**Background**

We supply drive equipment to a large builder of automated machines, which reopens the contract every year. It needs a square-flange AC servo motor with a holding brake and position feedback, for horizontal and vertical axes. It will also order shorter and longer motors on the same flange, so these should need few new tools.

**Goals**

- 1.5 kW at 2,000 rpm, 3,000 rpm at most, and 21.5 N m peak, from a 220 V three-phase drive giving 8.3 A continuously and 25 A peak.
- The brake holds 10 N m without power. It releases on 24 V DC ±10%, at 1 A or less, and the held shaft moves 1° at most.
- 20-bit feedback. The drive must know the rotor's pole position at switch-on, before the brake opens.
- 490 N radial at the middle of the shaft end and 98 N axial, for 20,000 hours at rated speed.
- The feedback unit and the power connector can be exchanged without drawing the rotor.
- Bearings and connectors are standard items with several makers.

**Constraints**

- 20,000 motors a year.
- The machine has a 110 H7 register, 7 mm deep, and four M8 threads on a 145 mm circle at 45°. The bolts enter from the motor's side.
- Flange 130 mm square. Shaft end 22 h6, 47 mm usable, tip 55 mm from the mounting face, with an 8 mm key and an M6 thread.
- Behind the face: 225 mm long at most, and within the 130 mm square except for connectors on one side, up to 125 mm from the axis.
- Mass 11 kg at most.
- Existing cables end in MIL-DTL-5015 plugs, shell size 20: nine contacts for power and brake, seventeen for feedback (5 V and one RS-485 pair).
- Indoors, up to 40 °C. IP65 at the body's joints and IP40 at the shaft, with provision for a standard shaft seal on wet machines.

The designer's answer:

**Loads that set the sizes**

Rated torque is 1,500 W / 209.4 rad/s = 7.16 N m. The radial load acts 31.5 mm in front of the mounting face. All distances below are measured behind that face.

**Decisions**

1. **An extruded body between two cast shields.** A one-piece die-cast pot would save a joint. Over 136 mm, though, 1.5° of draft costs 3.6 mm a side, which must be bored away, and each motor length needs its own die. A 6063 extrusion is sawn to any length. Its profile also gives the screw ports, cooling grooves and open corners. A 13 mm M8 head clears the corner's walls by 0.27 mm and its floor by 0.5 mm, so no flat washer fits under it.

2. **Twelve tooth coils and ten poles.** A distributed winding has end turns that cross several teeth, and the brake and encoder need that length. Each coil has 28 turns of 1.25 mm wire, which carry 8.3 / 1.23 = 6.8 A/mm². With an estimated 0.95 T peak in the gap, torque is 672 conductors × 0.93 × 0.67 T × 8.3 A × 0.072 m × 0.035 m = about 8.8 N m with cold magnets. A stack of 62 mm instead of 72 would give 7.5 N m cold, but at 100 °C only 6.9 N m of the 7.16, and at 25 A 20.8 N m of the 21.5. Twelve slots and ten poles cog every 6°. Two magnet rows staggered by 3° cancel the main part of that. A glass band holds the magnets and leaves an air gap of 0.6 mm.

3. **The stator is shrunk in, without a pin.** The stack measures 118.2 mm and its seat 118 mm. At 110 °C aluminium outgrows steel by 11e-6 × 90 × 118 = 0.12 mm, so 0.08 mm of grip remains at nominal size, and 0.015 mm at the worst tolerances. At 150 °C the housing opens by 0.35 mm and drops over the stack.

4. **The front bearing locates the shaft and the rear one floats.** Fixing the rear bearing would send the shaft's growth to the customer's coupling. A standard seal runs on a 28 mm neck, so the next bearing bore is 30 mm: a 6206. With 155 mm between bearings and 44.5 mm of overhang, it carries 490 × 199.5 / 155 = 630 N. With 98 N of outward pull and 90 N of preload, the equivalent load is about 770 N. A 19.5 kN rating then gives some 135,000 hours at 2,000 rpm. The rear 6204 carries 140 N and slides against a wave spring. A tapped plate, drawn up by three M3 screws from the front, clamps the front outer ring.

5. **The shaft is C45.** At the output keyway an 18 mm core remains, and 21,500 N mm / 1,145 mm³ = 19 MPa in torsion. With 490 × 12.5 / 573 = 11 MPa of bending that makes 35 MPa, or 105 if notches treble it, against some 250 that C45 endures. The key's exposed flank bears 1,955 N / 96 mm² = 20 MPa.

6. **A spring-applied brake between the rotor and the rear bearing.** A permanent-magnet brake has less backlash, but its coil must cancel the magnet within a narrow current band, which is hard at ±10% and over a range of temperature. Behind the rear bearing, the brake would overhang and shed dust beside the encoder's glass.
   - Six springs give 560 N. On two faces at 34.7 mm mean radius and a friction of 0.35 they hold 2 × 0.35 × 560 × 0.0347 = 13.6 N m. The rated 10 N m needs only 0.26.
   - The disc floats on a toothed hub with 0.1 mm of play at each flank, so a punched disc slides on any sintered hub. That gives 0.6°, and the armature's notches add 0.2°.
   - The gap is 0.25 mm, set by three turned spacers. The coil has 30 ohm and draws 24 / 30 = 0.8 A.

7. **The encoder has bearings of its own.** A disc fixed straight on the shaft needs fewer parts. But housing and shaft grow apart by 11e-6 × 80 × 184 = 0.16 mm between the front bearing and the disc, over a third of the 0.4 mm optical gap. The disc therefore turns on a small spindle, drawn by one M4 into a 1:10 taper in the shaft. A slit leaf spring stops the body from turning but lets it follow run-out. There are 2,048 lines, and 9-bit interpolation makes 2^20 steps. U, V and W tracks for ten poles tell the drive the pole sector at switch-on.

8. **One lead slot, and a pedestal with slack.** The phase and brake leads rise through one slot behind the stator and run forward into a pedestal under the power receptacle. Loops there let the receptacle be drawn out until its solder cups stand 20 mm clear. The earth lead is screwed to bare housing inside the pedestal. Five leads with a loop join the encoder board to the rear receptacle.

9. **Metal clamps on metal at the body's joints, except under the receptacles.** O-rings sit in the spigots. The gaskets under pedestal and cover are 1.5 mm thick in 1.15 mm recesses, so they are squeezed by 23% however hard the screws are pulled.

**How the pieces are made**

- Shields, encoder cover and pedestal: die-cast A380, 0.5 mm left on machined faces, drafted walls.
- Stator and rotor sheets, 2.88 million of each a year: stamped M400-50A with bonding varnish. One rotor sheet serves both rows, the second row turned over.
- Shaft: turned between centres, milled, ground on its seats.
- End plates, slot wedges and brake bobbin: moulded glass-filled PBT.
- Brake body: turned mild steel. Armature, fixed plate and disc: stamped. Hub: sintered, with its bore sized after.
- Encoder body and spindle: turned. Encoder mount: stamped from hard strip.
- Bought: bearings, receptacles, magnets, wave springs, keys, code disc, seals and screws.

**Assembly**

1. Stand the shaft in a nest. Shrink on balance rings and core, bond and band the magnets, then fit the brake hub.
2. Turn the rotor over. Fit retainer, front bearing, circlip and front shield.
3. Wind the stator, solder on its connection board, varnish it, and shrink the housing over it.
4. Lower the wound housing over the rotor on guide columns, against the magnets' pull.
5. Lead out the brake's leads, slide the brake on its hub, press on the rear bearing and fit the rear shield.
6. Fit earth terminal and pedestal. Solder the power receptacle in the open, then fold in the loops.
7. Fit the pre-calibrated encoder, align it to the poles, plug it in and close the cover.

For service, the cover comes off and an M5 thread jacks the encoder off its taper. The new one must be aligned to the poles again.

**Check against the brief**

The model still has the JST plug; the changes called for below are not in it yet.

- Rated and peak torque: not shown yet. Magnets lose about 0.1% of their field per °C, so at 100 °C 8.8 × 0.92 = 8.1 N m is left. Iron loss and bearing drag take an estimated 80 W / 209.4 rad/s = 0.4 N m, and 7.7 N m reaches the shaft, against 7.16. At 25 A it is 8.1 × 25 / 8.3 - 0.4 = 24.0 N m against 21.5, which leaves 10% for saturation of the iron. Both torques are still to be tested. As the 0.95 T is an estimate, a field calculation must first confirm them, or the stack must grow.
- 3,000 rpm: the motor generates 8.8 × 314 / (1.73 × 8.3) = 192 V between lines, below 220 V. That leaves little voltage to drive the current, so the winding's inductive drop must be worked out and torque there tested.
- Brake holding: met by calculation, 13.6 N m. Movement: to be tested. It is 0.8° at nominal sizes, and the last 0.2° is only 0.07 mm at the teeth, so disc, hub and notches need tolerances that keep within it. Current: met, 0.9 A at 26.4 V.
- Brake release at 21.6 V: to be tested. At 120 °C and a 0.3 mm gap I estimate 615 N of pull against 560 N of springs, a thin margin. If it proves too thin, the springs must come down to 500 N, which still holds 12.1 N m.
- 20 bits and pole sector at switch-on: met by disc and receiver, the sector to ±30° electrical. The RS-485 driver, regulator and calibration memory are not in the model yet, and must be added to the board.
- Shaft loads and 20,000 hours: met for bearing fatigue; grease life is to be worked out from the bearings' temperature, and tested. The full 98 N inwards just overcomes the 90 N of preload, so the shaft then shifts by the front bearing's play. A run-out of 0.03 mm puts about 10 N on the encoder's small bearings.
- Machine interface: met by a 109.98 × 6 mm collar, 9 mm holes and a 21.99 × 47 mm shaft end, without flat washers under the M8 heads. The extrusion's tolerance may use up the heads' 0.27 mm; this must be worked out, and the lobes narrowed if it does.
- Envelope: met, 212 mm long of 225, and 110.8 mm of 125 to the connector's mouth.
- Mass: to be weighed. Piece by piece I estimate 10.4 kg of the 11.
- IP65 at the joints: to be tested.
- IP40 at the shaft: met. Just behind the neck the gap round the shaft is 0.5 mm, too narrow for a 1 mm wire.
- Shaft seal: met, a 47 mm seat for a 28 × 47 × 7 seal.
- 40 °C surroundings: to be tested. No sensor sits in the winding, so its protection rests on the drive's overload trip, which the buyer has yet to confirm; without one, a thermal switch must be added. A heat balance is needed before the test.
- Other lengths: met, with one new mould for each, for the slot wedges. Profile, sheets, shields, brake and encoder stay; shaft, magnets, slot liners and wedges change.
- Exchange of encoder and power connector: met.
- Standard bearings and cable connectors: met, with 6206, 6204, 6800 and MS3102 parts, the last with nine and seventeen contacts. The buyer must still be asked for the cables' pin assignment. The small plug on the encoder board: missed. It is a JST type, one maker's series. Before release it must give way to a locking plug that several firms make. That plug has yet to be chosen, and must fit, mated, in the 7.1 mm between board and cover.

design.py (build123d, millimetres) builds the pieces and their assembly, and ends with product, the parts list, where each made piece names the folder of its shop programs. Its other words: bodies: what moves as one, the first standing still; joins: how the copies of a body hold; joints: a tree, each at 0 in the pose drawn; after: joints that move first; stops: copies that meet at the end of a range; springs: their two ends; cables: drawn only; order: each copy with the way it comes from, and how far; show: about six seconds of the product at work; stands: false if it is held, hung or bolted down; mounted: what a wall, door or bench holds; in_place: wound, tied or threaded where it sits; yearly: how many are made in a year; spec: the ratings, loads, sizes and flows of such a product; drives: what moves each axis; tools: tool points with their payload; tolerances: datums, sizes and fits that matter, by piece. Part 1 of 3:

FILE: design.py
"""130 mm AC servo motor, 1.5 kW, 2000 rpm, with holding brake and 20-bit encoder."""
import math

from build123d import *


# Each piece has the motor's axis as z, pointing to the rear, and the receptacles' side as +x.
# A size named ..._AT is a distance behind the mounting face.

# ---- Shop sizes
STOCK = 0.5  # left on cast faces that are machined
CHAMFER = 0.5
EDGE_BREAK = 0.2
LEAD_IN = 1
PITCH = {2.5: 0.45, 3: 0.5, 4: 0.7, 5: 0.8, 6: 1}
TAP_DRILL = {2.5: 2.05, 3: 2.5, 4: 3.3, 5: 4.2, 6: 5}
CLEARANCE = {2.5: 2.7, 3: 3.4, 4: 4.5, 5: 5.5, 6: 6.6}
DRILL_POINT = 140
GASKET, GASKET_FITTED = 1, 0.8  # under the receptacles, as sold with them
SEAL_T, SEAL_RECESS, SEAL_PLAY = 1.5, 1.15, 0.2  # gaskets in recesses, so that their screws clamp metal on metal
O_RING_CORD, O_RING_GROOVE, O_RING_DEPTH, O_RING_LAND = 1.5, 2, 1.15, 2
SPIGOT, SPIGOT_PLAY = 6, 0.08

# ---- Mounting face: 130 flange, collar 110 h7, four 9 holes on a 145 circle
FRAME = 130
HALF = FRAME / 2
LENGTH = 212
FLANGE_T, FLANGE_R, FLANGE_EDGE = 11.5, 12, 0.7
COLLAR_D, COLLAR_H, COLLAR_RELIEF_W, COLLAR_RELIEF = 109.98, 6, 3, 0.15
MOUNT_CIRCLE, MOUNT_HOLE, MOUNT_ANGLE = 145, 9, 45
TIE_CIRCLE, TIE_ANGLE, TIE_BORE, TIE_SINK = 138, 35, 11, 6.5
FACE_STEP = 1.5
FACE_RINGS = (28.5, 33.5, 44, 50)  # two steps down from the hub, two up to the rim
SEAL_SEAT_D, SEAL_SEAT_AT, SHAFT_HOLE_D = 47, 1, 31  # for a shaft seal 28 x 47 x 7, which this version leaves out

# ---- Housing
HOUSING_AT, HOUSING_L = 18, 136
LOBE, LOBE_R = 44.5, 5
CHANNEL_FLOOR, CHANNEL_R = 65.5, 2
GROOVES, GROOVE_W, GROOVE_DEPTH, GROOVE_R = (23, 28.5, 34), 3.6, 4, 0.5
FRONT_REGISTER, STATOR_LEAD, STATOR_SEAT, REAR_REGISTER, EXTRUDED_BORE = 124.5, 118.6, 118, 116.5, 115
TIE_THREAD, VOID_D, VOID_CIRCLE = 17, 6.5, 135  # a screw port in one lobe of each corner, a void in the other
LEAD_SLOT_AT, LEAD_SLOT_L, LEAD_SLOT_W, LEAD_SLOT_R = 129, 11, 19, 3.5
SLEEVE_T, SLEEVE_L = 1, 6.5  # the gasket lines that slot
PAD_W, PAD_R, PAD_TAIL_W, PAD_TAIL_END = 38, 6, 23.5, 39.5  # the recess under the pedestal
LABEL_AT, LABEL_L, LABEL_W, LABEL_T, LABEL_R = 50, 30, 53, 0.2, 1

# ---- Front shield and its bearing
SHIELD_DRAFT, CORE_DRAFT = 1.5, 3
FRONT_BEARING, FRONT_BEARING_AT = (30, 62, 16), 5  # 6206
FRONT_SEAT_D = FRONT_BEARING[1] + 0.01
FRONT_WEB_AT, FRONT_HUB_D, FRONT_RIM_D = 1, 69, FRONT_REGISTER - 2 * STOCK
FRONT_WEB_D, FRONT_LEDGE_AT = 100, 4.5  # outside the web the floor rises, so that the wall stays thick round the collar's root
CLIP_ROOM_D, CLIP_ROOM_AT = 55, 2.5
FRONT_RIBS, RIB_T, RIB_TOP_AT = 6, 3.5, 10.5
RETAINER_CIRCLE, RETAINER_BORE = 77, 6  # counterbore DIN 74 Km for M3
RETAINER_BOSS_D, RETAINER_CORE_L, RETAINER_HEAD_AT = 10, 10, 4  # the screws' heads lie deep in their holes
RETAINER_AT = FRONT_BEARING_AT + FRONT_BEARING[2]
HUB_FACE_AT = RETAINER_AT - 0.15  # so that the retainer also clamps a ring of the least width
RETAINER_ID, RETAINER_OD, RETAINER_EAR, RETAINER_T = 55, 72, 14, 2.5
CORING_AT = 3  # pockets in the lobes, under the housing
LOBE_POCKETS = [[(62, -28, 1.8), (58, -28, 1.8), (49.5, -41.5, 1.8), (62, -41.5, 2.5)], [(62, 27.5, 1.8), (62, 33, 1.8), (55, 33, 1.8), (58, 27.5, 1.8)]]
EAR_CORE_R, EAR_CORE_W, EAR_CORE_ARC, EAR_CORE_L = 9.3, 3.4, 140, 4.5  # a relief round each bolt's seat, in the flange's back

# ---- Stator
STACK_AT, SHEET, SHEETS = 39, 0.5, 144
STACK_L = SHEET * SHEETS
STATOR_OD, STATOR_BORE = STATOR_SEAT + 0.2, 71  # a shrink fit: the housing goes on at 150 C, and at 110 C it still grips with 0.08
TEETH, TOOTH_W, TOOTH_TIP, TOOTH_ROOT, SLOT_MOUTH, SLOT_R = 12, 9.6, 37, 52, 3.5, 0.4
TOOTH_ANGLE = 180 / TEETH
END_PLATE_T, END_PLATE_ID, END_PLATE_OD = 3, 72.4, 113
DOWEL_CIRCLE, DOWEL_ANGLE, DOWEL_D, DOWEL_H = 110, 45, 2, 2.5  # the end plates' pegs in the stack
DOWEL_SLOT_W, DOWEL_SLOT_L = 2.2, 3  # radial: the flanks centre and clock a plate, however much it has shrunk
LINER_PLAY, LINER_T, LINER_R, LINER_FLAP = 0.05, 0.25, 0.4, 3.2
LINER_FACE, LINER_L = LINER_PLAY + LINER_T, STACK_L + 2 * END_PLATE_T  # it stands out of the stack, for 3 of creepage
WEDGE_W, WEDGE_T, WEDGE_STEM, WEDGE_STEM_TIP, WEDGE_PLAY = 8.6, 0.95, 1.2, 0.9, 0.1
FENCE_H, FENCE_T, FENCE_W = 10, 1.9, 9
PEG_D, PEG_H, PEG_ANGLES = 1.5, 2.6, (45, 165, 285)
COIL_FROM, COIL_TO = TOOTH_TIP + LINER_FACE + 1, TOOTH_ROOT - LINER_FACE - LINER_R / 4
COIL_BUILD = (3.3, 5.5)  # at tip and root, for layers of 10, 9, 7 and 2 turns; a lane of 3.6 stays free for the winding needle of 3
WIRE_D, COIL_END_R, COIL_END_SIDE = 1.25, 48, 5.5
PEG_R = TOOTH_ROOT + FENCE_T / 2
BOARD_T = 1.6
STAR_BOARD_AT = STACK_AT + STACK_L + FENCE_H
STAR_BOARD_ID, STAR_BOARD_OD, COIL_HOLE, PEG_HOLE = 75, 113, 1.6, 1.9
PHASE_PAD_X, PHASE_HOLE = 53, 2

# ---- Rotor
POLES, ROWS, STAGGER = 10, 2, 3
CORE_FLAT, CORE_BORE, CORE_TAB_W, CORE_TAB_R = 30.6, 34, 5.8, 15.5
MAGNET_W, MAGNET_T, MAGNET_EDGE = 18.6, 4, 1.5
ROW_L = STACK_L / ROWS
MAGNET_L = ROW_L - 0.3  # each row lies against its balance ring, and the gap between the rows takes the stack's tolerance
BAND_OD, BAND_ID = 69.8, 67.2
RING_OD, RING_T = 66, 4
RING_BORE = CORE_BORE - 0.04  # tighter than the core, as aluminium outgrows the shaft; the rings go on at 200 C

BRAKE_BACK_AT, BRAKE_L, BRAKE_OD, BRAKE_ID = 160, 20, 98, 35
BRAKE_AT = BRAKE_BACK_AT - BRAKE_L
POCKET_ID, POCKET_OD, POCKET_DEPTH = 49, 75, 15
POCKET_MIDDLE = (POCKET_ID + POCKET_OD) / 4
BRAKE_GAP, ARMATURE_T, LINING_T, CARRIER_T, PLATE_T = 0.25, 4.8, 1.5, 1.5, 2.8
ARMATURE_AT = BRAKE_AT - BRAKE_GAP - ARMATURE_T
CARRIER_AT = ARMATURE_AT - LINING_T - CARRIER_T
SPACER_AT = CARRIER_AT - LINING_T
PLATE_AT = SPACER_AT - PLATE_T
LINING_ID, LINING_OD, PLATE_ID = 60, 78, 48
ARMATURE_ID, ARMATURE_SINK = 37, 3.5  # countersunk over the hub's cone
SPACER_CIRCLE, SPACER_ANGLE, SPACER_D, SPACER_BORE, SPACER_L = 87, 60, 7, 4.2, BRAKE_AT - SPACER_AT
SPACER_EDGE, NOTCH_W = 0.3, 7.15
SPRINGS, SPRING_CIRCLE, SPRING_ANGLE, SPRING_POCKET_D, SPRING_POCKET_DEPTH = 6, 86, 30, 9, 13
SPRING_WIRE, SPRING_OD, SPRING_COILS, SPRING_FREE, SPRING_FITTED = 1.4, 8.2, 5.5, 17.4, SPRING_POCKET_DEPTH + BRAKE_GAP
BOBBIN_L, BOBBIN_WALL, BOBBIN_PLAY, BOBBIN_TAPER, BOBBIN_R = 14.5, 1, 0.1, 0.2, 0.6
BOBBIN_FLAT = 0.6  # on the flanges' rims, so that the gate's stub stays clear of the pocket's wall
BRAKE_LEAD_AT, BRAKE_LEAD_HOLE, BRAKE_LEAD_SLIT = 147, 5.2, 3.5  # the leads ride down the slit as the coil goes in
LEAD_SLEEVE, BONDED_SEAL = (4, 5, 12.5), (4.5, 7, 1)  # bore, outside, length
HUB_AT, HUB_L, HUB_BORE, HUB_CONE = 115.5, 22.5, 25, 3.2  # the cone runs below the teeth's root, and finds a disc that lies 1 off centre
HUB_END = HUB_AT + HUB_L
SPLINES, SPLINE_PITCH_D, SPLINE_DEPTH, SPLINE_FLANK = 20, 40, 1, 20
SPLINE_PLAY, SPLINE_ROOM = 0.1, 0.2  # at each flank, and over tips and roots; with the notches, the shut brake has 0.8 degrees of backlash
HUB_KEY_L, HUB_KEYWAY_R = 18, 15.8

# ---- Rear shield and its bearing
REAR_AT, REAR_T = HOUSING_AT + HOUSING_L, 10
TIE_SEAT, TIE_SEAT_X, TIE_SEAT_Y = 7, 48, 31  # the lobes step down for the screws' heads
REAR_PAD_D, REAR_PAD_H, REAR_PAD_X, REAR_PAD_W, REAR_RIM_D, BRAKE_PILOT_H = 96, 1.5, 51.5, 44, 107, 2
REAR_POCKET_D, REAR_POCKET_DEPTH, REAR_EDGE_W, TIE_BOSS_D = 111, 6, 3.5, 12
REAR_BEARING, REAR_BEARING_AT = (20, 47, 14), 161  # 6204, free to slide 1 either way
REAR_SEAT_D = REAR_BEARING[1] + 0.015
WAVE, WAVE_H, WAVE_PRESS = (39.2, 46.6, 0.6), 2.2, 0.2  # 3.3 high when free
WAVE_AT = REAR_BEARING_AT + REAR_BEARING[2]
REAR_BOSS_D, REAR_BOSS_AT, REAR_HOLE_D, REAR_RELIEF = 61, 181, 39, 0.7

# ---- Shaft: end 22 h6 x 47 with a DIN 6885 key 8 x 7 x 36 and an M6 hole
TIP_AT, SHOULDER_AT, END_D, NECK_D = -55, -8, 21.99, 28
KEY_W, KEY_H, KEY_L, KEYWAY_DEPTH, KEYWAY_W = 8, 7, 36, 4, 7.98
TIP_CENTRE_D, TAIL_CENTRE_D = 7, 11  # centres of 60 degrees
END_THREAD = 20
JOURNAL_AT, COLLAR_SHAFT_D, TAIL_D, TAIL_AT = 1, 38, 17, 180
FRONT_JOURNAL_D, REAR_JOURNAL_D = FRONT_BEARING[0] + 0.01, REAR_BEARING[0] + 0.01  # k5
CORE_SEAT_D, HUB_SEAT_D, HUB_PASS_D = CORE_BORE + 0.05, HUB_BORE + 0.03, HUB_BORE - 0.1
CORE_KEYWAY_W, CORE_KEYWAY_R = 6, 15
FRONT_CLIP, HUB_CLIP = (28.6, 1.5, 3.5, 5), (23.9, 1.2, 3, 4.4)  # DIN 471: groove, thickness, width, lug
CLIP_PLAY = 0.1
TAPER_D, TAPER, TAPER_L, TAIL_BORE_L, TAIL_THREAD = 9.25, 1 / 10, 9, 10, 19  # the usual encoder taper, 9.25 at 1 : 10
KEY_ANGLE = 25

# ---- Encoder
LEAF_T, LEAF_ID, LEAF_L, WING_CIRCLE, WING_W, WING_STEM, WING_ANGLE = 0.3, 12, 41, 54, 7, 4, 135
LEAF_SCREW_CIRCLE, LEAF_SCREW_ANGLE, LEAF_PAD_D = 28, 45, 6.6
BEAM_W, WING_SLIT, FOOT_WINDOW = 1.1, (1, 21), (3.8, 26)  # the mount gives 260 and 320 N/mm across the axis, and 1250 N m/rad about it
ENCODER_AT = REAR_BOSS_AT + LEAF_T
ENCODER_D, ENCODER_L, ENCODER_NOSE_ID, ENCODER_NOSE_OD, ENCODER_NOSE_H, ENCODER_FOOT_W = 46, 19, 21, 36, 1, 7
ENCODER_BEARING, ENCODER_LIP, ENCODER_LIP_D, DISC_ROOM_D = (10, 19, 5), 2, 16, 34  # 6800
SHIM, SMALL_WAVE, SMALL_WAVE_PRESS = (10.1, 13, 1), (15.3, 18.6, 0.25), 0.1  # between the inner rings, and between the outer ones; 1.9 high when free
SHIM_AT = ENCODER_AT + ENCODER_LIP + ENCODER_BEARING[2]
ENCODER_FLOOR = ENCODER_LIP + 2 * ENCODER_BEARING[2] + SHIM[2]
ENCODER_BOARD_AT, ENCODER_BOARD_HOLE = ENCODER_AT + ENCODER_L, 9
BOARD_SCREW_CIRCLE, BOARD_SCREW_ANGLES = 39.6, (90, 215, 325)
TRACK_R, RECEIVER_W, RECEIVER_T, MASK_T, OPTICAL_GAP = 13.5, 5, 1, 0.5, 0.4
DISC_OD, DISC_ID, DISC_T = 32, 12, 1
DISC_AT = ENCODER_BOARD_AT - RECEIVER_T - MASK_T - OPTICAL_GAP - DISC_T
SPINDLE_D, SPINDLE_GAP, SPINDLE_EDGE, JACK_THREAD = ENCODER_BEARING[0] + 0.008, 1, 0.3, 8  # the journal stays clear of the shaft's end
SPINDLE_NECK_D, SPINDLE_FLANGE_D, SPINDLE_FLANGE_T, SPINDLE_PILOT_D, SPINDLE_PILOT_H = 12, 20, 2, DISC_ID - 0.3, 1.2  # room to centre the disc by its track
EMITTER_D, EMITTER_L, EMITTER_PITCH, EMITTER_SLOT_W, EMITTER_SLOT_H = 4.7, 5.5, 2.54, 6, 5.5
EMITTER_PAD_X, EMITTER_HOLE, EMITTER_NOTCH_H = -20, 0.8, 2
SOCKET_X, SOCKET_L, SOCKET_W, SOCKET_H, SOCKET_PITCH, PLUG_OUT, PLUG_GRIP = 17.5, 5, 9.5, 4.3, 1.25, 2, 0.04

# ---- Encoder cover
COVER_AT = REAR_AT + REAR_T + REAR_PAD_H
COVER_L = LENGTH - COVER_AT
COVER_CREST_D, COVER_ROOT_D, COVER_FLUTES, FLUTE_R, COVER_DRAFT, COVER_EDGE_R = 75, 70, 26, 4.4, 1, 2
COVER_BORE, COVER_WALL, COVER_CORE_DRAFT = 63, 3, 1.5
COVER_FOOT_D, COVER_FOOT_T, LUG_CIRCLE, LUG_ANGLE, LUG_D = 77, 5.5, 83, 45, 10
BLOCK_TOP, BLOCK_W, BLOCK_CORNER = 50.4, 40, 8
COVER_RECESS_ID, COVER_RECESS_R = 62, 4

# ---- Receptacles: MIL-DTL-5015 box mounts of shell size 20, thread 1 1/4-18 UNEF
POWER_AT, SIGNAL_AT = 98, 193
SHELL_W, SHELL_R, SHELL_T, SHELL_HOLES, SHELL_HOLE_D = 38, 4, 3, 29.4, 3.2
BARREL_D, BARREL_L, BARREL_BORE, BARREL_PITCH, BARREL_TURNS = 31.75, 18, 27.5, 25.4 / 18, 10
BARREL_ROOT_D, BARREL_LIP = 30.25, 2
LOCK_WASHER, SHELL_THREAD = (3.1, 5.6, 1), 6
SHELL_BACK_D, SHELL_BACK_L, SHELL_OPENING, INSERT_H, CUP_L = 28.5, 7, 29.4, 3, 5
PHASE_PIN_D, PIN_D, PHASE_PIN_H, PIN_H, PIN_RING = 2.4, 1.6, 17, 12, 7
PIN_COLLAR, PIN_COLLAR_L = 0.6, 2  # holds each contact in the insert
SIGNAL_RINGS = ((9.5, 11), (4.6, 5))  # radius and count, round a middle pin

# ---- Pedestal: x along the motor from the receptacle's middle, z outward
PEDESTAL_H, PEDESTAL_L, PEDESTAL_W, PEDESTAL_R, PEDESTAL_DRAFT = 24, 39, 42, 3, 1.5
FOOT_L, FOOT_W, FOOT_T, FOOT_R, FOOT_SCREWS, FOOT_FLUTE_D = 43, 54, 3.3, 2.5, (26, 44), 7
GUSSET_L, GUSSET_W, GUSSET_H = 10, 48, 5.5
TAIL_END, TAIL_W, TAIL_H, TAIL_SLOPE, HUMP_END, HUMP_H = 51, 25, 9, 4.5, 42, 13
TAIL_SCREW_X, TAIL_SCREW_SEAT, TAIL_SCREW_THREAD = 42, 8.3, 4.5
ROOM_W, ROOM_BOSS_D, ROOM_ROOF, DUCT_W, DUCT_END, DUCT_H = 32, 8, 3, 18.6, 36.5, 10
EARTH_AT, EARTH_SIDE, LUG_T, LUG_REACH, WASHER_T = POWER_AT + 6, -11, 0.8, 10, 0.5
PEDESTAL_X, PAD_X = HALF, HALF - SEAL_RECESS
POWER_X = PEDESTAL_X + PEDESTAL_H + GASKET_FITTED
SIGNAL_X = BLOCK_TOP + GASKET_FITTED

UP = (Align.CENTER, Align.CENTER, Align.MIN)
DOWN = (Align.CENTER, Align.CENTER, Align.MAX)


def slope(degrees):
    return math.tan(math.radians(degrees))


def polar(radius, angle):
    return radius * math.cos(math.radians(angle)), radius * math.sin(math.radians(angle))


def circle_of(diameter, count, start=0):
    return [polar(diameter / 2, start + 360 * k / count) for k in range(count)]


def turned_by(points, angle):
    c, s = polar(1, angle)
    return [(x * c - y * s, x * s + y * c, *rest) for x, y, *rest in points]


def corners(x, y):
    return [(x / 2, y / 2), (-x / 2, y / 2), (-x / 2, -y / 2), (x / 2, -y / 2)]


def outline(points, plane=Plane.XY):
    """A face through (x, y) points; a third number rounds that corner."""
    with BuildSketch(mode=Mode.PRIVATE) as sketch:
        with BuildLine():
            Polyline(*[p[:2] for p in points], close=True)
        make_face()
        for radius in {p[2] for p in points if len(p) > 2}:
            spots = [p[:2] for p in points if p[2:] == (radius,)]
            fillet([v for v in sketch.vertices() if any(math.dist((v.X, v.Y), p) < 1e-4 for p in spots)], radius)
    face = sketch.sketch.face()
    return plane * (face if face.normal_at().Z > 0 else -face)


def half_section(points):
    """A face through (radius, z) points, to be revolved about z."""
    return outline(points, Plane.XZ)


def ring_section(inner, outer, length, edge=0.0):
    a, b = inner / 2, outer / 2
    if not edge:
        return half_section([(a, 0), (b, 0), (b, length), (a, length)])
    return half_section([(a, edge), (a + edge, 0), (b - edge, 0), (b, edge), (b, length - edge), (b - edge, length), (a + edge, length), (a, length - edge)])


def drilled_depth(size, thread):
    return thread + 2 * PITCH[size]


def tapped_hole(size, thread):
    """The room of a blind tapped hole that goes down from z = 0."""
    r, deep = TAP_DRILL[size] / 2, drilled_depth(size, thread)
    with BuildPart(mode=Mode.PRIVATE) as hole:
        revolve(half_section([(0, 0), (size / 2, 0), (size / 2, -thread), (r, -thread), (r, -deep), (0, -deep - r / slope(DRILL_POINT / 2))]), Axis.Z)
    return hole.part


def cored(mouth, depth, draft, radius=0.8):
    """The room that a core leaves: drafted from its mouth, and rounded at its floor."""
    with BuildPart(mode=Mode.PRIVATE) as room:
        extrude(mouth, depth, taper=draft)
        fillet(room.faces().sort_by(Axis((0, 0, 0), mouth.normal_at()))[-1].edges(), radius)
    return room.part


def facing_front(points, z):
    return [Location((x, y, z), (180, 0, 0)) for x, y in points]


def facing_rear(points, z):
    return [Location((x, y, z)) for x, y in points]


MOUNT_HOLES = circle_of(MOUNT_CIRCLE, 4, MOUNT_ANGLE)
TIE_HOLES = circle_of(TIE_CIRCLE, 4, TIE_ANGLE)
VOIDS = circle_of(VOID_CIRCLE, 4, -TIE_ANGLE)
RETAINER_HOLES = circle_of(RETAINER_CIRCLE, 3)
DOWELS = circle_of(DOWEL_CIRCLE, 4, DOWEL_ANGLE)
SPACER_HOLES = circle_of(SPACER_CIRCLE, 3, SPACER_ANGLE)
SPRING_HOLES = circle_of(SPRING_CIRCLE, SPRINGS, SPRING_ANGLE)
LUG_HOLES = circle_of(LUG_CIRCLE, 4, LUG_ANGLE)
WING_HOLES = circle_of(WING_CIRCLE, 2, WING_ANGLE)
LEAF_HOLES = circle_of(LEAF_SCREW_CIRCLE, 2, LEAF_SCREW_ANGLE)
BOARD_HOLES = [polar(BOARD_SCREW_CIRCLE / 2, a) for a in BOARD_SCREW_ANGLES]
SHELL_SCREWS = corners(SHELL_HOLES, SHELL_HOLES)
FOOT_HOLES = corners(*FOOT_SCREWS)
M3_THREAD = 5.5


def side_plane(x, z):
    """A plane on the receptacles' side: its x runs to the rear, its z outward."""
    return Plane(origin=(x, 0, z), x_dir=(0, 0, 1), z_dir=(1, 0, 0))


# ---------------------------------------------------------------- frame

def frame_points(grooved=False):
    """The outline of the body: four flat sides, and a channel at each corner for the mounting bolts."""
    points, floor = [], CHANNEL_FLOOR * math.sqrt(2) - LOBE
    for side in range(4):
        used = GROOVES if side else GROOVES[1:]  # the pedestal's side has room for two
        run = [(floor, -LOBE, CHANNEL_R), (HALF, -LOBE, LOBE_R)]
        for y in sorted(s * g for g in used for s in (-1, 1)) if grooved else ():
            a, b = y - GROOVE_W / 2, y + GROOVE_W / 2
            run += [(HALF, a, GROOVE_R), (HALF - GROOVE_DEPTH, a, GROOVE_R), (HALF - GROOVE_DEPTH, b, GROOVE_R), (HALF, b, GROOVE_R)]
        run += [(HALF, LOBE, LOBE_R), (floor, LOBE, CHANNEL_R)]
        for _ in range(side):
            run = [(-y, x, r) for x, y, r in run]
        points += run
    return points


def spigot_points(register):
    """(radius, z) of a spigot from its joint face, z = 0, forward to its tip, with its O-ring groove."""
    r = (register - SPIGOT_PLAY) / 2
    floor, near, far = register / 2 - O_RING_DEPTH, SPIGOT - O_RING_LAND - O_RING_GROOVE, SPIGOT - O_RING_LAND
    return [(r, 0), (r, -near), (floor, -near), (floor, -far), (r, -far), (r, CHAMFER - SPIGOT), (r - CHAMFER, -SPIGOT)]


def housing_bore():
    """(radius, z) from the front: lead-in, stator seat, its shoulder, rear register."""
    seat, stop = STACK_AT - HOUSING_AT - LEAD_IN, STACK_AT + STACK_L - HOUSING_AT
    lead, middle, rear = STATOR_LEAD / 2, STATOR_SEAT / 2, REAR_REGISTER / 2
    return [(lead + CHAMFER, -SPIGOT), (lead, LEAD_IN - SPIGOT), (lead, seat - LEAD_IN), (middle, seat), (middle, stop), (rear, stop), (rear, HOUSING_L - LEAD_IN), (rear + CHAMFER, HOUSING_L)]


def pad_outline(play=0.0):
    with BuildSketch(mode=Mode.PRIVATE) as pad:
        RectangleRounded(PAD_W - 2 * play, PAD_W - 2 * play, PAD_R - play)
        with Locations((PAD_TAIL_END / 2, 0)):
            RectangleRounded(PAD_TAIL_END - 2 * play, PAD_TAIL_W - 2 * play, PAD_R - play)
    return pad.sketch


def make_housing():
    with BuildPart() as housing:
        with BuildSketch():
            add(outline(frame_points(grooved=True)))
            with Locations(*TIE_HOLES):
                Circle(TAP_DRILL[6] / 2, mode=Mode.SUBTRACT)
            with Locations(*VOIDS):
                Circle(VOID_D / 2, mode=Mode.SUBTRACT)
        extrude(amount=HOUSING_L)
        revolve(half_section([(0, 0), *spigot_points(FRONT_REGISTER), (0, -SPIGOT)]), Axis.Z)
        revolve(half_section([(0, -SPIGOT), *housing_bore(), (0, HOUSING_L)]), Axis.Z, mode=Mode.SUBTRACT)
        with Locations(*facing_front(TIE_HOLES, 0), *facing_rear(TIE_HOLES, HOUSING_L)):
            Cylinder(6 / 2, TIE_THREAD, align=DOWN, mode=Mode.SUBTRACT)  # M6
        pad = side_plane(HALF, POWER_AT - HOUSING_AT)
        with BuildSketch(pad):
            with Locations((LEAD_SLOT_AT - POWER_AT, 0)):
                RectangleRounded(LEAD_SLOT_L, LEAD_SLOT_W, LEAD_SLOT_R)
            with Locations((EARTH_AT - POWER_AT, EARTH_SIDE)):
                Circle(4 / 2)  # M4 for the earth
        extrude(amount=-HALF / 4, mode=Mode.SUBTRACT)
        extrude(pad * pad_outline(), -SEAL_RECESS, mode=Mode.SUBTRACT)
        with Locations(pad.location * Pos(TAIL_SCREW_X, 0)):
            add(tapped_hole(3, TAIL_SCREW_THREAD), mode=Mode.SUBTRACT)
        with Locations(*[pad.location * Pos(x, y) for x, y in FOOT_HOLES]):
            add(tapped_hole(3, M3_THREAD), mode=Mode.SUBTRACT)
    return housing.part


def ear_relief():
    with BuildSketch(mode=Mode.PRIVATE) as relief:
        with BuildLine(mode=Mode.PRIVATE):
            arc = CenterArc((0, 0), EAR_CORE_R, -EAR_CORE_ARC / 2, EAR_CORE_ARC)
        SlotArc(arc, EAR_CORE_W)
    return Pos(0, 0, FLANGE_T) * -relief.sketch.face()


def front_shield_casting():
    parting, joint, boss_top = -STOCK, HOUSING_AT + STOCK, RETAINER_AT + STOCK
    hub, inner, outer, rim = FACE_RINGS
    step, floor, lean = FACE_STEP - COLLAR_H, 2 * FACE_STEP - COLLAR_H, slope(CORE_DRAFT)
    collar = COLLAR_D / 2 + STOCK
    with BuildPart() as shield:
        with BuildSketch(Plane.XY.offset(parting)):
            RectangleRounded(FRAME, FRAME, FLANGE_R)
        extrude(amount=FLANGE_T - parting, taper=SHIELD_DRAFT)
        extrude(outline(frame_points(), Plane.XY.offset(parting)), joint - parting, taper=SHIELD_DRAFT)
        revolve(half_section([(0, -COLLAR_H), (hub - 0.4, -COLLAR_H, 0.8), (hub, step, 0.8), (inner - 0.4, step, 0.8), (inner, floor, 0.8),
                              (outer - 0.4, floor, 0.8), (outer, step, 0.8), (rim - 0.4, step, 0.8), (rim, -COLLAR_H, 0.8),
                              (collar - 0.2, -COLLAR_H), (collar + 0.1, parting, 0.8), (collar + 1.5, parting), (collar + 1.5, 0), (0, 0)]), Axis.Z)
        # the bearing hub, and the room round it
        revolve(half_section([(0, joint), (FRONT_HUB_D / 2 + lean * (boss_top - joint), joint), (FRONT_HUB_D / 2, boss_top), (0, boss_top)]), Axis.Z)
        revolve(half_section([(FRONT_HUB_D / 2 + lean * (boss_top - joint), joint), (FRONT_HUB_D / 2 + lean * (boss_top - FRONT_WEB_AT), FRONT_WEB_AT, 2),
                              (FRONT_WEB_D / 2, FRONT_WEB_AT, 2), (FRONT_WEB_D / 2 + FRONT_LEDGE_AT - FRONT_WEB_AT, FRONT_LEDGE_AT, 2),
                              (FRONT_RIM_D / 2 - lean * (joint - FRONT_LEDGE_AT), FRONT_LEDGE_AT, 2), (FRONT_RIM_D / 2, joint)]), Axis.Z, mode=Mode.SUBTRACT)
        with BuildSketch(Plane.XY):
            with PolarLocations((FRONT_HUB_D + FRONT_RIM_D) / 4, FRONT_RIBS, 180 / FRONT_RIBS):
                Rectangle((FRONT_RIM_D - FRONT_HUB_D) / 2 + 2, RIB_T)
        extrude(amount=RIB_TOP_AT, taper=CORE_DRAFT)
        fillet(shield.edges(Select.NEW), 1)
        with Locations(*RETAINER_HOLES):
            Cone(RETAINER_BOSS_D / 2 + slope(SHIELD_DRAFT) * boss_top, RETAINER_BOSS_D / 2, boss_top, align=UP)
        fillet(shield.edges(Select.NEW).filter_by_position(Axis.Z, 0, RETAINER_AT), 1)
        with Locations(*facing_rear(RETAINER_HOLES, floor)):
            Cone(RETAINER_BORE / 2 - 0.3, RETAINER_BORE / 2 - 0.7, RETAINER_HEAD_AT - STOCK - floor, align=UP, mode=Mode.SUBTRACT)
        with Locations(*facing_front(RETAINER_HOLES, boss_top)):
            Cone(CLEARANCE[3] / 2 - 0.2, CLEARANCE[3] / 2 - 0.6, RETAINER_CORE_L, align=UP, mode=Mode.SUBTRACT)
        with PolarLocations(MOUNT_CIRCLE / 2, 4, MOUNT_ANGLE):
            add(cored(ear_relief(), EAR_CORE_L, CORE_DRAFT + 2), mode=Mode.SUBTRACT)
        seal, seat, room, hole = (d / 2 - STOCK for d in (SEAL_SEAT_D, FRONT_SEAT_D, CLIP_ROOM_D, SHAFT_HOLE_D))
        revolve(half_section([(0, -COLLAR_H), (seal + 0.2, -COLLAR_H), (seal - 0.3, SEAL_SEAT_AT - STOCK, 0.8), (hole - 0.2, SEAL_SEAT_AT - STOCK), (hole + 0.1, CLIP_ROOM_AT + STOCK),
                              (room - 0.2, CLIP_ROOM_AT + STOCK, 0.8), (room, FRONT_BEARING_AT + STOCK), (seat - 0.5, FRONT_BEARING_AT + STOCK, 0.8), (seat + 0.2, boss_top), (0, boss_top)]), Axis.Z, mode=Mode.SUBTRACT)
        with Locations(*facing_rear(MOUNT_HOLES, parting)):
            Cone(MOUNT_HOLE / 2 - 0.9, MOUNT_HOLE / 2 - 0.3, FLANGE_T - parting, align=UP, mode=Mode.SUBTRACT)
        with Locations(*facing_rear(TIE_HOLES, parting)):
            Cone(TIE_BORE / 2 - 0.3, TIE_BORE / 2 - 0.8, TIE_SINK, align=UP, mode=Mode.SUBTRACT)
        with Locations(*facing_rear(TIE_HOLES, parting + TIE_SINK)):
            Cone(CLEARANCE[6] / 2 - 0.9, CLEARANCE[6] / 2 - 0.3, joint - parting - TIE_SINK, align=UP, mode=Mode.SUBTRACT)
        with PolarLocations(0, 4):
            for pocket in LOBE_POCKETS:
                add(cored(-outline(pocket, Plane.XY.offset(joint)), joint - CORING_AT, CORE_DRAFT), mode=Mode.SUBTRACT)
    return shield.part


def front_recess():
    """(radius, z) of the recess for the housing's spigot, from its mouth."""
    r, floor = FRONT_REGISTER / 2, HOUSING_AT - SPIGOT - STOCK
    return [(r + CHAMFER, HOUSING_AT), (r, HOUSING_AT - LEAD_IN), (r, floor), (r - 2, floor)]


def collar_points():
    """(radius, z) from the collar's face to the mounting face, with the relief at its root."""
    r = COLLAR_D / 2
    return [(r - CHAMFER, -COLLAR_H), (r, CHAMFER - COLLAR_H), (r, COLLAR_RELIEF), (r + COLLAR_RELIEF_W, 0)]


def make_front_shield():
    collar, seal, seat, far = COLLAR_D / 2, SEAL_SEAT_D / 2, FRONT_SEAT_D / 2, FRAME
    with BuildPart() as shield:
        add(front_shield_casting())
        revolve(half_section([*collar_points(), (far, 0), (far, -COLLAR_H)]), Axis.Z, mode=Mode.SUBTRACT)
        chamfer(shield.faces().filter_by(Plane.XY).filter_by_position(Axis.Z, -0.01, 0.01).sort_by(SortBy.AREA)[-1].outer_wire().edges(), FLANGE_EDGE)
        revolve(half_section([(far, HOUSING_AT), *front_recess(), (collar, HUB_FACE_AT),
                              (seat + CHAMFER, HUB_FACE_AT), (seat, HUB_FACE_AT - CHAMFER), (seat, FRONT_BEARING_AT), (CLIP_ROOM_D / 2, FRONT_BEARING_AT), (CLIP_ROOM_D / 2, CLIP_ROOM_AT),
                              (SHAFT_HOLE_D / 2, CLIP_ROOM_AT), (SHAFT_HOLE_D / 2, SEAL_SEAT_AT), (seal, SEAL_SEAT_AT), (seal, LEAD_IN - COLLAR_H), (seal + LEAD_IN, -COLLAR_H),
                              (0, -COLLAR_H), (0, far), (far, far)]), Axis.Z, mode=Mode.SUBTRACT)
        with Locations(*MOUNT_HOLES):
            Hole(MOUNT_HOLE / 2)
        with Locations(*facing_front(TIE_HOLES, 0)):
            CounterBoreHole(CLEARANCE[6] / 2, TIE_BORE / 2, TIE_SINK)
        with Locations(*facing_front(RETAINER_HOLES, -COLLAR_H)):
            CounterBoreHole(CLEARANCE[3] / 2, RETAINER_BORE / 2, COLLAR_H + RETAINER_HEAD_AT)
    return shield.part


def retainer_outline():
    with BuildSketch(mode=Mode.PRIVATE) as plate:
        Circle(RETAINER_OD / 2)
        with Locations(*RETAINER_HOLES):
            Circle(RETAINER_EAR / 2)
        fillet([v for v in plate.vertices() if abs(math.hypot(v.X, v.Y) - RETAINER_OD / 2) < 0.01], 4)
    return plate.sketch


def make_bearing_retainer():
    with BuildPart() as retainer:
        with BuildSketch():
            add(retainer_outline())
            Circle(RETAINER_ID / 2, mode=Mode.SUBTRACT)
            with Locations(*RETAINER_HOLES):
                Circle(3 / 2, mode=Mode.SUBTRACT)  # M3
        extrude(amount=RETAINER_T)
    return retainer.part


# Stations of the rear shield, from its joint face
BRAKE_FACE, REAR_PAD, REAR_END, WAVE_FLOOR = BRAKE_BACK_AT - REAR_AT, REAR_T + REAR_PAD_H, REAR_BOSS_AT - REAR_AT, WAVE_AT + WAVE_H - REAR_AT
BRAKE_PILOT_D = BRAKE_OD + 0.05


def rear_pocket():
    """The outline of the pocket in the rear face: a rim stays all round, and a boss at each screw."""
    edge, side = HALF - REAR_EDGE_W, LOBE - REAR_EDGE_W
    floor, boss = (CHANNEL_FLOOR - REAR_EDGE_W) * math.sqrt(2), TIE_HOLES[0]
    run = [(floor - side, -side, 2), (edge, -side, 2), (edge, boss[1] - TIE_BOSS_D / 2, 2), (boss[0] - TIE_BOSS_D / 2, boss[1] - TIE_BOSS_D / 2, 2),
           (boss[0] - TIE_BOSS_D / 2, floor - boss[0] + TIE_BOSS_D / 2, 2)]
    return outline([p for k in range(4) for p in turned_by(run, 90 * k)], Plane.XY.offset(REAR_T))


def rear_shield_casting():
    parting, tip, pad, end = -STOCK, -STOCK - SPIGOT, REAR_PAD + STOCK, REAR_END + STOCK
    spigot, boss, lean = REAR_REGISTER / 2 + STOCK, REAR_BOSS_D / 2 + STOCK, slope(CORE_DRAFT)
    pilot, seat, hole = (d / 2 - STOCK for d in (BRAKE_PILOT_D, REAR_SEAT_D, REAR_HOLE_D))
    ledge, floor = BRAKE_FACE - BRAKE_PILOT_H, REAR_T - REAR_POCKET_DEPTH
    with BuildPart() as shield:
        extrude(outline(frame_points(), Plane.XY.offset(parting)), REAR_T - parting, taper=SHIELD_DRAFT)
        fillet(shield.faces().sort_by(Axis.Z)[-1].edges(), 1)
        add(cored(-rear_pocket(), REAR_POCKET_DEPTH, CORE_DRAFT + 1), mode=Mode.SUBTRACT)
        step = [(TIE_SEAT_X, TIE_SEAT_Y, 2), (HALF + 5, TIE_SEAT_Y, 2), (HALF + 5, LOBE + 5, 2), (TIE_SEAT_X, LOBE + 5, 2)]
        with PolarLocations(0, 4):
            add(cored(-outline(step, Plane.XY.offset(REAR_T)), REAR_T - TIE_SEAT, CORE_DRAFT + 1), mode=Mode.SUBTRACT)
        revolve(half_section([(0, tip), (spigot - 0.1, tip), (spigot + 0.2, parting, 0.8), (spigot + 1.5, parting), (spigot + 1.5, floor),
                              (REAR_POCKET_D / 2 + 0.4, floor, 0.8), (REAR_POCKET_D / 2, REAR_T, 1),
                              (REAR_PAD_D / 2 + 0.3, REAR_T, 0.6), (REAR_PAD_D / 2, pad),
                              (boss + 0.3, pad, 0.8), (boss - 0.2, end), (0, end)]), Axis.Z)
        with BuildSketch(Plane.XY.offset(REAR_T - 1)):
            with Locations((REAR_PAD_X - REAR_PAD_W / 4, 0)):
                RectangleRounded(REAR_PAD_W / 2, REAR_PAD_W, 6)
        extrude(amount=pad - REAR_T + 1, taper=3 * CORE_DRAFT)
        revolve(half_section([(0, tip), (REAR_RIM_D / 2, tip), (REAR_RIM_D / 2 - lean * (ledge - tip), ledge, 1.5), (pilot, ledge), (pilot - 0.2, BRAKE_FACE - STOCK, 0.6),
                              (seat + 0.2, BRAKE_FACE - STOCK), (seat - 0.5, WAVE_FLOOR - STOCK, 0.8), (hole + 0.1, WAVE_FLOOR - STOCK), (hole - 0.3, end), (0, end)]), Axis.Z, mode=Mode.SUBTRACT)
        with Locations(*facing_rear(TIE_HOLES, parting)):
            Cone(CLEARANCE[6] / 2 - 0.9, CLEARANCE[6] / 2 - 0.3, TIE_SEAT - parting, align=UP, mode=Mode.SUBTRACT)
    return shield.part


def cover_recess(play=0.0):
    inner = COVER_RECESS_ID / 2
    with BuildSketch(mode=Mode.PRIVATE) as recess:
        Circle(COVER_FOOT_D / 2 - play)
        Circle(inner + play, mode=Mode.SUBTRACT)
        with Locations(((inner + BLOCK_TOP) / 2, 0)):
            RectangleRounded(BLOCK_TOP - inner - 2 * play, BLOCK_W - 2 * play, COVER_RECESS_R - play)
    return recess.sketch


def make_rear_shield():
    seat, boss, pilot, far = REAR_SEAT_D / 2, REAR_BOSS_D / 2, BRAKE_PILOT_D / 2, FRAME
    ledge = BRAKE_FACE - BRAKE_PILOT_H
    with BuildPart() as shield:
        add(rear_shield_casting())
        revolve(half_section([(far, 0), *spigot_points(REAR_REGISTER), (pilot + CHAMFER, -SPIGOT), (pilot + CHAMFER, ledge), (pilot, ledge + CHAMFER), (pilot, BRAKE_FACE),
                              (seat + CHAMFER, BRAKE_FACE), (seat, BRAKE_FACE + CHAMFER), (seat, WAVE_FLOOR), (REAR_HOLE_D / 2, WAVE_FLOOR), (REAR_HOLE_D / 2, REAR_END - REAR_RELIEF),
                              (seat, REAR_END - REAR_RELIEF), (seat, REAR_END), (boss - CHAMFER, REAR_END), (boss, REAR_END - CHAMFER), (boss, REAR_PAD),
                              (far, REAR_PAD), (far, far), (0, far), (0, -far), (far, -far)]), Axis.Z, mode=Mode.SUBTRACT)
        extrude(Plane.XY.offset(REAR_PAD) * cover_recess(), -SEAL_RECESS, mode=Mode.SUBTRACT)
        with Locations(*TIE_HOLES):
            Hole(CLEARANCE[6] / 2)
        with Locations(*SPACER_HOLES):
            Hole(CLEARANCE[4] / 2)
        with Locations(*LUG_HOLES):
            Hole(3 / 2)  # M3
        with Locations(*facing_rear(WING_HOLES, REAR_END)):
            add(tapped_hole(3, M3_THREAD + 1), mode=Mode.SUBTRACT)
    return shield.part


BLOCK_CAST_TOP = BLOCK_TOP + 0.3 + slope(COVER_DRAFT) * (COVER_L + STOCK)
COVER_ROOM_TOP, COVER_ROOM_W = BLOCK_TOP - COVER_WALL, BLOCK_W - 2 * COVER_WALL - 1


def cover_foot():
    with BuildSketch(mode=Mode.PRIVATE) as foot:
        Circle(COVER_FOOT_D / 2)
        with PolarLocations(LUG_CIRCLE / 2 - LUG_D / 2, 4, LUG_ANGLE):
            SlotCenterToCenter(LUG_D, LUG_D)
    return foot.sketch


def cover_room_points():
    top, side = COVER_ROOM_TOP, COVER_ROOM_W / 2
    return [(0, -side), (top - BLOCK_CORNER, -side, 3), (top, BLOCK_CORNER - side, 3), (top, side - BLOCK_CORNER, 3), (top - BLOCK_CORNER, side, 3), (0, side)]


def encoder_cover_casting():
    parting, tall, deep = Plane.XY.offset(-STOCK), COVER_L + STOCK, COVER_L + STOCK - COVER_WALL
    crest, bore = COVER_CREST_D / 2, COVER_BORE / 2
    with BuildPart() as cover:
        revolve(half_section([(0, -STOCK), (crest, -STOCK), (crest - slope(COVER_DRAFT) * tall, COVER_L, COVER_EDGE_R), (0, COVER_L)]), Axis.Z)
        with PolarLocations(COVER_ROOT_D / 2 + FLUTE_R, COVER_FLUTES):
            Cylinder(FLUTE_R, 3 * tall, rotation=(0, -COVER_DRAFT, 0), mode=Mode.SUBTRACT)
        extrude(outline([(0, -BLOCK_W / 2), (BLOCK_CAST_TOP, -BLOCK_W / 2, 2), (BLOCK_CAST_TOP, BLOCK_W / 2, 2), (0, BLOCK_W / 2)], parting), tall, taper=COVER_DRAFT)
        extrude(parting * cover_foot(), COVER_FOOT_T + STOCK, taper=CORE_DRAFT)
        revolve(half_section([(0, -STOCK), (bore, -STOCK), (bore - slope(COVER_CORE_DRAFT) * deep, deep - STOCK, 2), (0, deep - STOCK)]), Axis.Z, mode=Mode.SUBTRACT)
        add(cored(outline(cover_room_points(), parting), deep, COVER_CORE_DRAFT), mode=Mode.SUBTRACT)
    return cover.part


OPENING_DEPTH = 13


def make_encoder_cover():
    pad = side_plane(BLOCK_TOP, SIGNAL_AT - COVER_AT)
    with BuildPart() as cover:
        add(encoder_cover_casting())
        split(bisect_by=Plane.XY)
        split(bisect_by=pad, keep=Keep.BOTTOM)
        with BuildSketch(pad):
            Circle(SHELL_OPENING / 2)
        extrude(amount=-OPENING_DEPTH, mode=Mode.SUBTRACT)
        with Locations(*[pad.location * Pos(x, y) for x, y in SHELL_SCREWS]):
            add(tapped_hole(3, SHELL_THREAD), mode=Mode.SUBTRACT)
        with Locations(*LUG_HOLES):
            Hole(CLEARANCE[3] / 2)
    return cover.part


def make_cover_gasket():
    with BuildPart() as gasket:
        with BuildSketch():
            add(cover_recess(SEAL_PLAY))
            Circle(COVER_BORE / 2, mode=Mode.SUBTRACT)
            with Locations((-0.5, 0)):
                add(outline(cover_room_points()), mode=Mode.SUBTRACT)
        extrude(amount=SEAL_T)
    return gasket.part


def tail_section(end, height, bevel):
    return outline([(0, -STOCK), (end, -STOCK), (end - 0.3, height - bevel, 2), (end - 0.3 - bevel, height, 2), (0, height)], Plane.XZ)


def pedestal_casting():
    parting, tall, lean = Plane.XY.offset(-STOCK), PEDESTAL_H + 2 * STOCK, slope(CORE_DRAFT)
    roof = PEDESTAL_H - ROOM_ROOF
    with BuildPart() as pedestal:
        extrude(tail_section(TAIL_END, TAIL_H, TAIL_SLOPE), TAIL_W, both=True)
        extrude(tail_section(HUMP_END, HUMP_H, HUMP_H - TAIL_H + 1), TAIL_W, both=True)
        with BuildSketch(parting):
            RectangleRounded(2 * TAIL_END, TAIL_W, PEDESTAL_R)
        extrude(amount=tall, taper=CORE_DRAFT, mode=Mode.INTERSECT)
        with BuildSketch(parting):
            RectangleRounded(PEDESTAL_L + 1, PEDESTAL_W, PEDESTAL_R)
        extrude(amount=tall, taper=PEDESTAL_DRAFT)
        fillet(pedestal.edges(Select.NEW).filter_by_position(Axis.Z, 0, tall), 1)
        with BuildSketch(parting):
            RectangleRounded(FOOT_L, FOOT_W, FOOT_R)
        extrude(amount=FOOT_T + STOCK, taper=CORE_DRAFT)
        fillet(pedestal.edges(Select.NEW).filter_by(Plane.XY).filter_by_position(Axis.Z, 1, tall), 0.8)
        with BuildSketch(Plane.XY.offset(FOOT_T)):  # a gusset on each side, between the foot's screws
            RectangleRounded(GUSSET_L, GUSSET_W, 1)
        with BuildSketch(Plane.XY.offset(FOOT_T + GUSSET_H)):
            RectangleRounded(GUSSET_L - 2 * lean * GUSSET_H, PEDESTAL_W - 1, 1)
        loft(ruled=True)
        with BuildSketch(parting):
            Rectangle(ROOM_W, ROOM_W)
        extrude(amount=roof + STOCK, taper=CORE_DRAFT, mode=Mode.SUBTRACT)
        with Locations(*facing_rear(SHELL_SCREWS, -STOCK)):
            Cone(ROOM_BOSS_D / 2 - 0.5, ROOM_BOSS_D / 2 - 0.5 + lean * (roof + STOCK), roof + STOCK, align=UP)
        with Locations(*facing_rear(FOOT_HOLES, FOOT_T), (TAIL_SCREW_X, 0, TAIL_SCREW_SEAT)):
            Cone(FOOT_FLUTE_D / 2, FOOT_FLUTE_D / 2 + slope(PEDESTAL_DRAFT) * tall, tall, align=UP, mode=Mode.SUBTRACT)
        duct = outline([(0, -DUCT_W / 2), (DUCT_END, -DUCT_W / 2, 2), (DUCT_END, DUCT_W / 2, 2), (0, DUCT_W / 2)], parting)
        add(cored(duct, DUCT_H + STOCK, CORE_DRAFT), mode=Mode.SUBTRACT)
        with Locations((0, 0, roof)):
            Cone(SHELL_OPENING / 2, SHELL_OPENING / 2 + 0.3, ROOM_ROOF + STOCK, align=UP, mode=Mode.SUBTRACT)
    return pedestal.part


def make_pedestal():
    with BuildPart() as pedestal:
        add(pedestal_casting())
        split(bisect_by=Plane.XY)
        split(bisect_by=Plane.XY.offset(PEDESTAL_H), keep=Keep.BOTTOM)
        with Locations(*FOOT_HOLES, (TAIL_SCREW_X, 0)):
            Hole(CLEARANCE[3] / 2)
        with Locations(*facing_rear(SHELL_SCREWS, PEDESTAL_H)):
            add(tapped_hole(3, SHELL_THREAD), mode=Mode.SUBTRACT)
    return pedestal.part

def make_pedestal_gasket():
    """With a sleeve that is the grommet of the leads' slot."""
    slot = (LEAD_SLOT_AT - POWER_AT, 0)
    with BuildPart() as gasket:
        with BuildSketch():
            add(pad_outline(SEAL_PLAY))
            RectangleRounded(ROOM_W, ROOM_W, ROOM_BOSS_D, mode=Mode.SUBTRACT)
        extrude(amount=SEAL_T)
        with BuildSketch(), Locations(slot):
            RectangleRounded(LEAD_SLOT_L, LEAD_SLOT_W, LEAD_SLOT_R)
        extrude(amount=-SLEEVE_L, taper=0.5)
        with BuildSketch(Plane.XY.offset(-SLEEVE_L)), Locations(slot):
            RectangleRounded(LEAD_SLOT_L - 2 * SLEEVE_T, LEAD_SLOT_W - 2 * SLEEVE_T, LEAD_SLOT_R - SLEEVE_T)
        extrude(amount=SLEEVE_L + SEAL_T, taper=-0.5, mode=Mode.SUBTRACT)
    return gasket.part


def make_rating_label():
    with BuildPart() as label:
        with BuildSketch():
            RectangleRounded(LABEL_L, LABEL_W, LABEL_R)
        extrude(amount=LABEL_T)
    return label.part


# ---------------------------------------------------------------- stator

def slot_points(inset=0.0):
    """The slot on +x, between two teeth, drawn in by inset; its mouth is shut."""
    tip, root, side, wedge = TOOTH_TIP + inset, TOOTH_ROOT - inset, TOOTH_W / 2 + inset, slope(TOOTH_ANGLE)
    lower = turned_by([(tip, tip * wedge), (tip, side), (root, side), (root, root * wedge)], -TOOTH_ANGLE)
    return lower + [(x, -y) for x, y in lower[2:0:-1]]


def open_slot_points(reach):
    """The slot with its mouth, which runs in to the radius reach."""
    wedge = TOOTH_TIP * slope(TOOTH_ANGLE) - SLOT_MOUTH / 2 / math.cos(math.radians(TOOTH_ANGLE))
    (x, y), = turned_by([(TOOTH_TIP, wedge)], -TOOTH_ANGLE)
    return [(reach, y), (x, y, SLOT_R), *slot_points()[1:], (x, -y, SLOT_R), (reach, -y)]


def make_stator_lamination():
    with BuildPart() as lamination:
        with BuildSketch():
            Circle(STATOR_OD / 2)
            Circle(STATOR_BORE / 2, mode=Mode.SUBTRACT)
            with PolarLocations(0, TEETH):
                add(outline(open_slot_points(STATOR_BORE / 2 - 1)), mode=Mode.SUBTRACT)
            with PolarLocations(DOWEL_CIRCLE / 2, len(DOWELS), DOWEL_ANGLE):
                SlotOverall(DOWEL_SLOT_L, DOWEL_SLOT_W, mode=Mode.SUBTRACT)
        extrude(amount=SHEET)
    return lamination.part


def liner_points(inset):
    """One face of the liner in the slot on +x, from the edge of one flap to the other's."""
    (x, y), = turned_by([(TOOTH_TIP + inset, TOOTH_W / 2 + LINER_FLAP)], -TOOTH_ANGLE)
    return [(x, y), *[(*p, LINER_R + LINER_FACE - inset) for p in slot_points(inset)[1:]], (x, -y)]


def make_slot_liner():
    """One piece of film through the whole stack; z = 0 is its middle."""
    with BuildPart() as liner:
        extrude(outline(liner_points(LINER_PLAY) + liner_points(LINER_FACE)[::-1]), LINER_L / 2, both=True)
    return liner.part


WEDGE_SEAT, SLOT_FLOOR = (slot_points(LINER_FACE)[k][0] for k in (0, 3))
WEDGE_DROP = WEDGE_W / 2 * slope(TOOTH_ANGLE)


def make_slot_wedge():
    """Its bar shuts the slot's mouth behind the liner's flaps, and its stem parts the two coils. x runs along the slot, z outward."""
    half = [(WEDGE_W / 2, -WEDGE_DROP), (WEDGE_W / 2, WEDGE_T - WEDGE_DROP), (WEDGE_STEM / 2, WEDGE_T - WEDGE_STEM / 2 * slope(TOOTH_ANGLE), 0.4),
            (WEDGE_STEM_TIP / 2, SLOT_FLOOR - WEDGE_SEAT - WEDGE_STEM_TIP / 2 * slope(TOOTH_ANGLE) - WEDGE_PLAY)]
    with BuildPart() as wedge:
        extrude(outline([(0, 0), *half, *[(-y, *rest) for y, *rest in half[::-1]]], Plane.YZ), LINER_L / 2, both=True)
    return wedge.part


def make_tooth_insulator():
    """An end plate with the stack's slots; z = 0 lies on the stack."""
    top = Plane(origin=(0, 0, -END_PLATE_T), x_dir=(1, 0, 0), z_dir=(0, 0, -1))
    with BuildPart() as insulator:
        with BuildSketch():
            Circle(END_PLATE_OD / 2)
            Circle(END_PLATE_ID / 2, mode=Mode.SUBTRACT)
            with PolarLocations(0, TEETH):
                add(outline(open_slot_points(STATOR_BORE / 2)), mode=Mode.SUBTRACT)
        extrude(amount=-END_PLATE_T)
        with BuildSketch(top):  # fences that hold the end turns
            for radius in (COIL_FROM - FENCE_T / 2, PEG_R):
                with PolarLocations(radius, TEETH, TOOTH_ANGLE):
                    Rectangle(FENCE_T, FENCE_W)
        extrude(amount=FENCE_H - END_PLATE_T, taper=1)
        with Locations(*facing_rear([polar(PEG_R, a) for a in PEG_ANGLES], -FENCE_H)):
            Cylinder(PEG_D / 2, PEG_H, align=DOWN)
        with Locations(*DOWELS):
            Cylinder(DOWEL_D / 2, DOWEL_H, align=UP)
    return insulator.part


def make_stator_coil():
    """The coil of the tooth on +x, about the middle of the stack; both its ends rise to the board."""
    side, end = TOOTH_W / 2 + LINER_FACE, STACK_L / 2 + END_PLATE_T
    with BuildPart() as coil:
        for x, build in zip((COIL_FROM, COIL_TO), COIL_BUILD):
            with BuildSketch(Plane.YZ.offset(x)):
                RectangleRounded(2 * (side + build), 2 * (end + build), build + 1)
        loft(ruled=True)
        Box(STATOR_OD, 2 * side, 2 * end, mode=Mode.SUBTRACT)
        with Locations((COIL_END_R, COIL_END_SIDE, end + 1), (COIL_END_R, -COIL_END_SIDE, end + 1)):
            Cylinder(WIRE_D / 2, FENCE_H - END_PLATE_T + BOARD_T, align=UP)
    return coil.part


SLOT_ANGLES = [360 * k / TEETH for k in range(TEETH)]
COIL_ANGLES = [a + TOOTH_ANGLE for a in SLOT_ANGLES]
COIL_ENDS = [turned_by([(COIL_END_R, -COIL_END_SIDE), (COIL_END_R, COIL_END_SIDE)], a) for a in COIL_ANGLES]
PHASE_PADS = [(PHASE_PAD_X, y) for y in (PIN_RING, 0, -PIN_RING)]  # U, V, W
STAR_PEGS = [polar(PEG_R, -a) for a in PEG_ANGLES]


def make_connection_board():
    with BuildPart() as board:
        with BuildSketch():
            Circle(STAR_BOARD_OD / 2)
            Circle(STAR_BOARD_ID / 2, mode=Mode.SUBTRACT)
            for places, hole in (([p for pair in COIL_ENDS for p in pair], COIL_HOLE), (PHASE_PADS, PHASE_HOLE), (STAR_PEGS, PEG_HOLE)):
                with Locations(*places):
                    Circle(hole / 2, mode=Mode.SUBTRACT)
        extrude(amount=BOARD_T)
    return board.part


# ---------------------------------------------------------------- rotor

CORE_SEAT_AT = STACK_AT - RING_T
HUB_KEY_AT = HUB_AT + HUB_L / 2
# (diameter, from, to) of the shaft's steps, from the tip
SHAFT_STEPS = [(END_D, TIP_AT, SHOULDER_AT), (NECK_D, SHOULDER_AT, JOURNAL_AT), (FRONT_JOURNAL_D, JOURNAL_AT, RETAINER_AT), (COLLAR_SHAFT_D, RETAINER_AT, CORE_SEAT_AT),
               (CORE_SEAT_D, CORE_SEAT_AT, HUB_AT), (HUB_SEAT_D, HUB_AT, HUB_END), (HUB_PASS_D, HUB_END, REAR_BEARING_AT),
               (REAR_JOURNAL_D, REAR_BEARING_AT, WAVE_AT), (TAIL_D, WAVE_AT, TAIL_AT)]
# (diameter, from, to) of the two circlip grooves
SHAFT_GROOVES = [(FRONT_CLIP[0], FRONT_BEARING_AT - FRONT_CLIP[1] - CLIP_PLAY, FRONT_BEARING_AT), (HUB_CLIP[0], HUB_END, HUB_END + HUB_CLIP[1] + CLIP_PLAY)]


def stepped(steps, edge=CHAMFER):
    """(radius, z) along a row of steps; every outer corner that is higher than a chamfer gets one."""
    points = []
    for k, (d, a, b) in enumerate(steps):
        before, after = (steps[k - 1][0] if k else 0), (steps[k + 1][0] if k + 1 < len(steps) else 0)
        points += [(d / 2 - edge, a), (d / 2, a + edge)] if d > before + 2 * edge else [(d / 2, a)]
        points += [(d / 2, b - edge), (d / 2 - edge, b)] if d > after + 2 * edge else [(d / 2, b)]
    return points


def on_taper(depth):
    """(radius, z) on the encoder's taper, with z = 0 at the shaft's end."""
    return (TAPER_D - TAPER * depth) / 2, -depth


def tail_bore():
    """(radius, z) from the shaft's end: the centre that the journals are ground on, then the taper."""
    centre = (TAIL_CENTRE_D - TAPER_D) / (2 * slope(30) - TAPER)
    return [(r, TAIL_AT + z) for r, z in ((TAIL_CENTRE_D / 2, 0), on_taper(centre), on_taper(TAIL_BORE_L))]
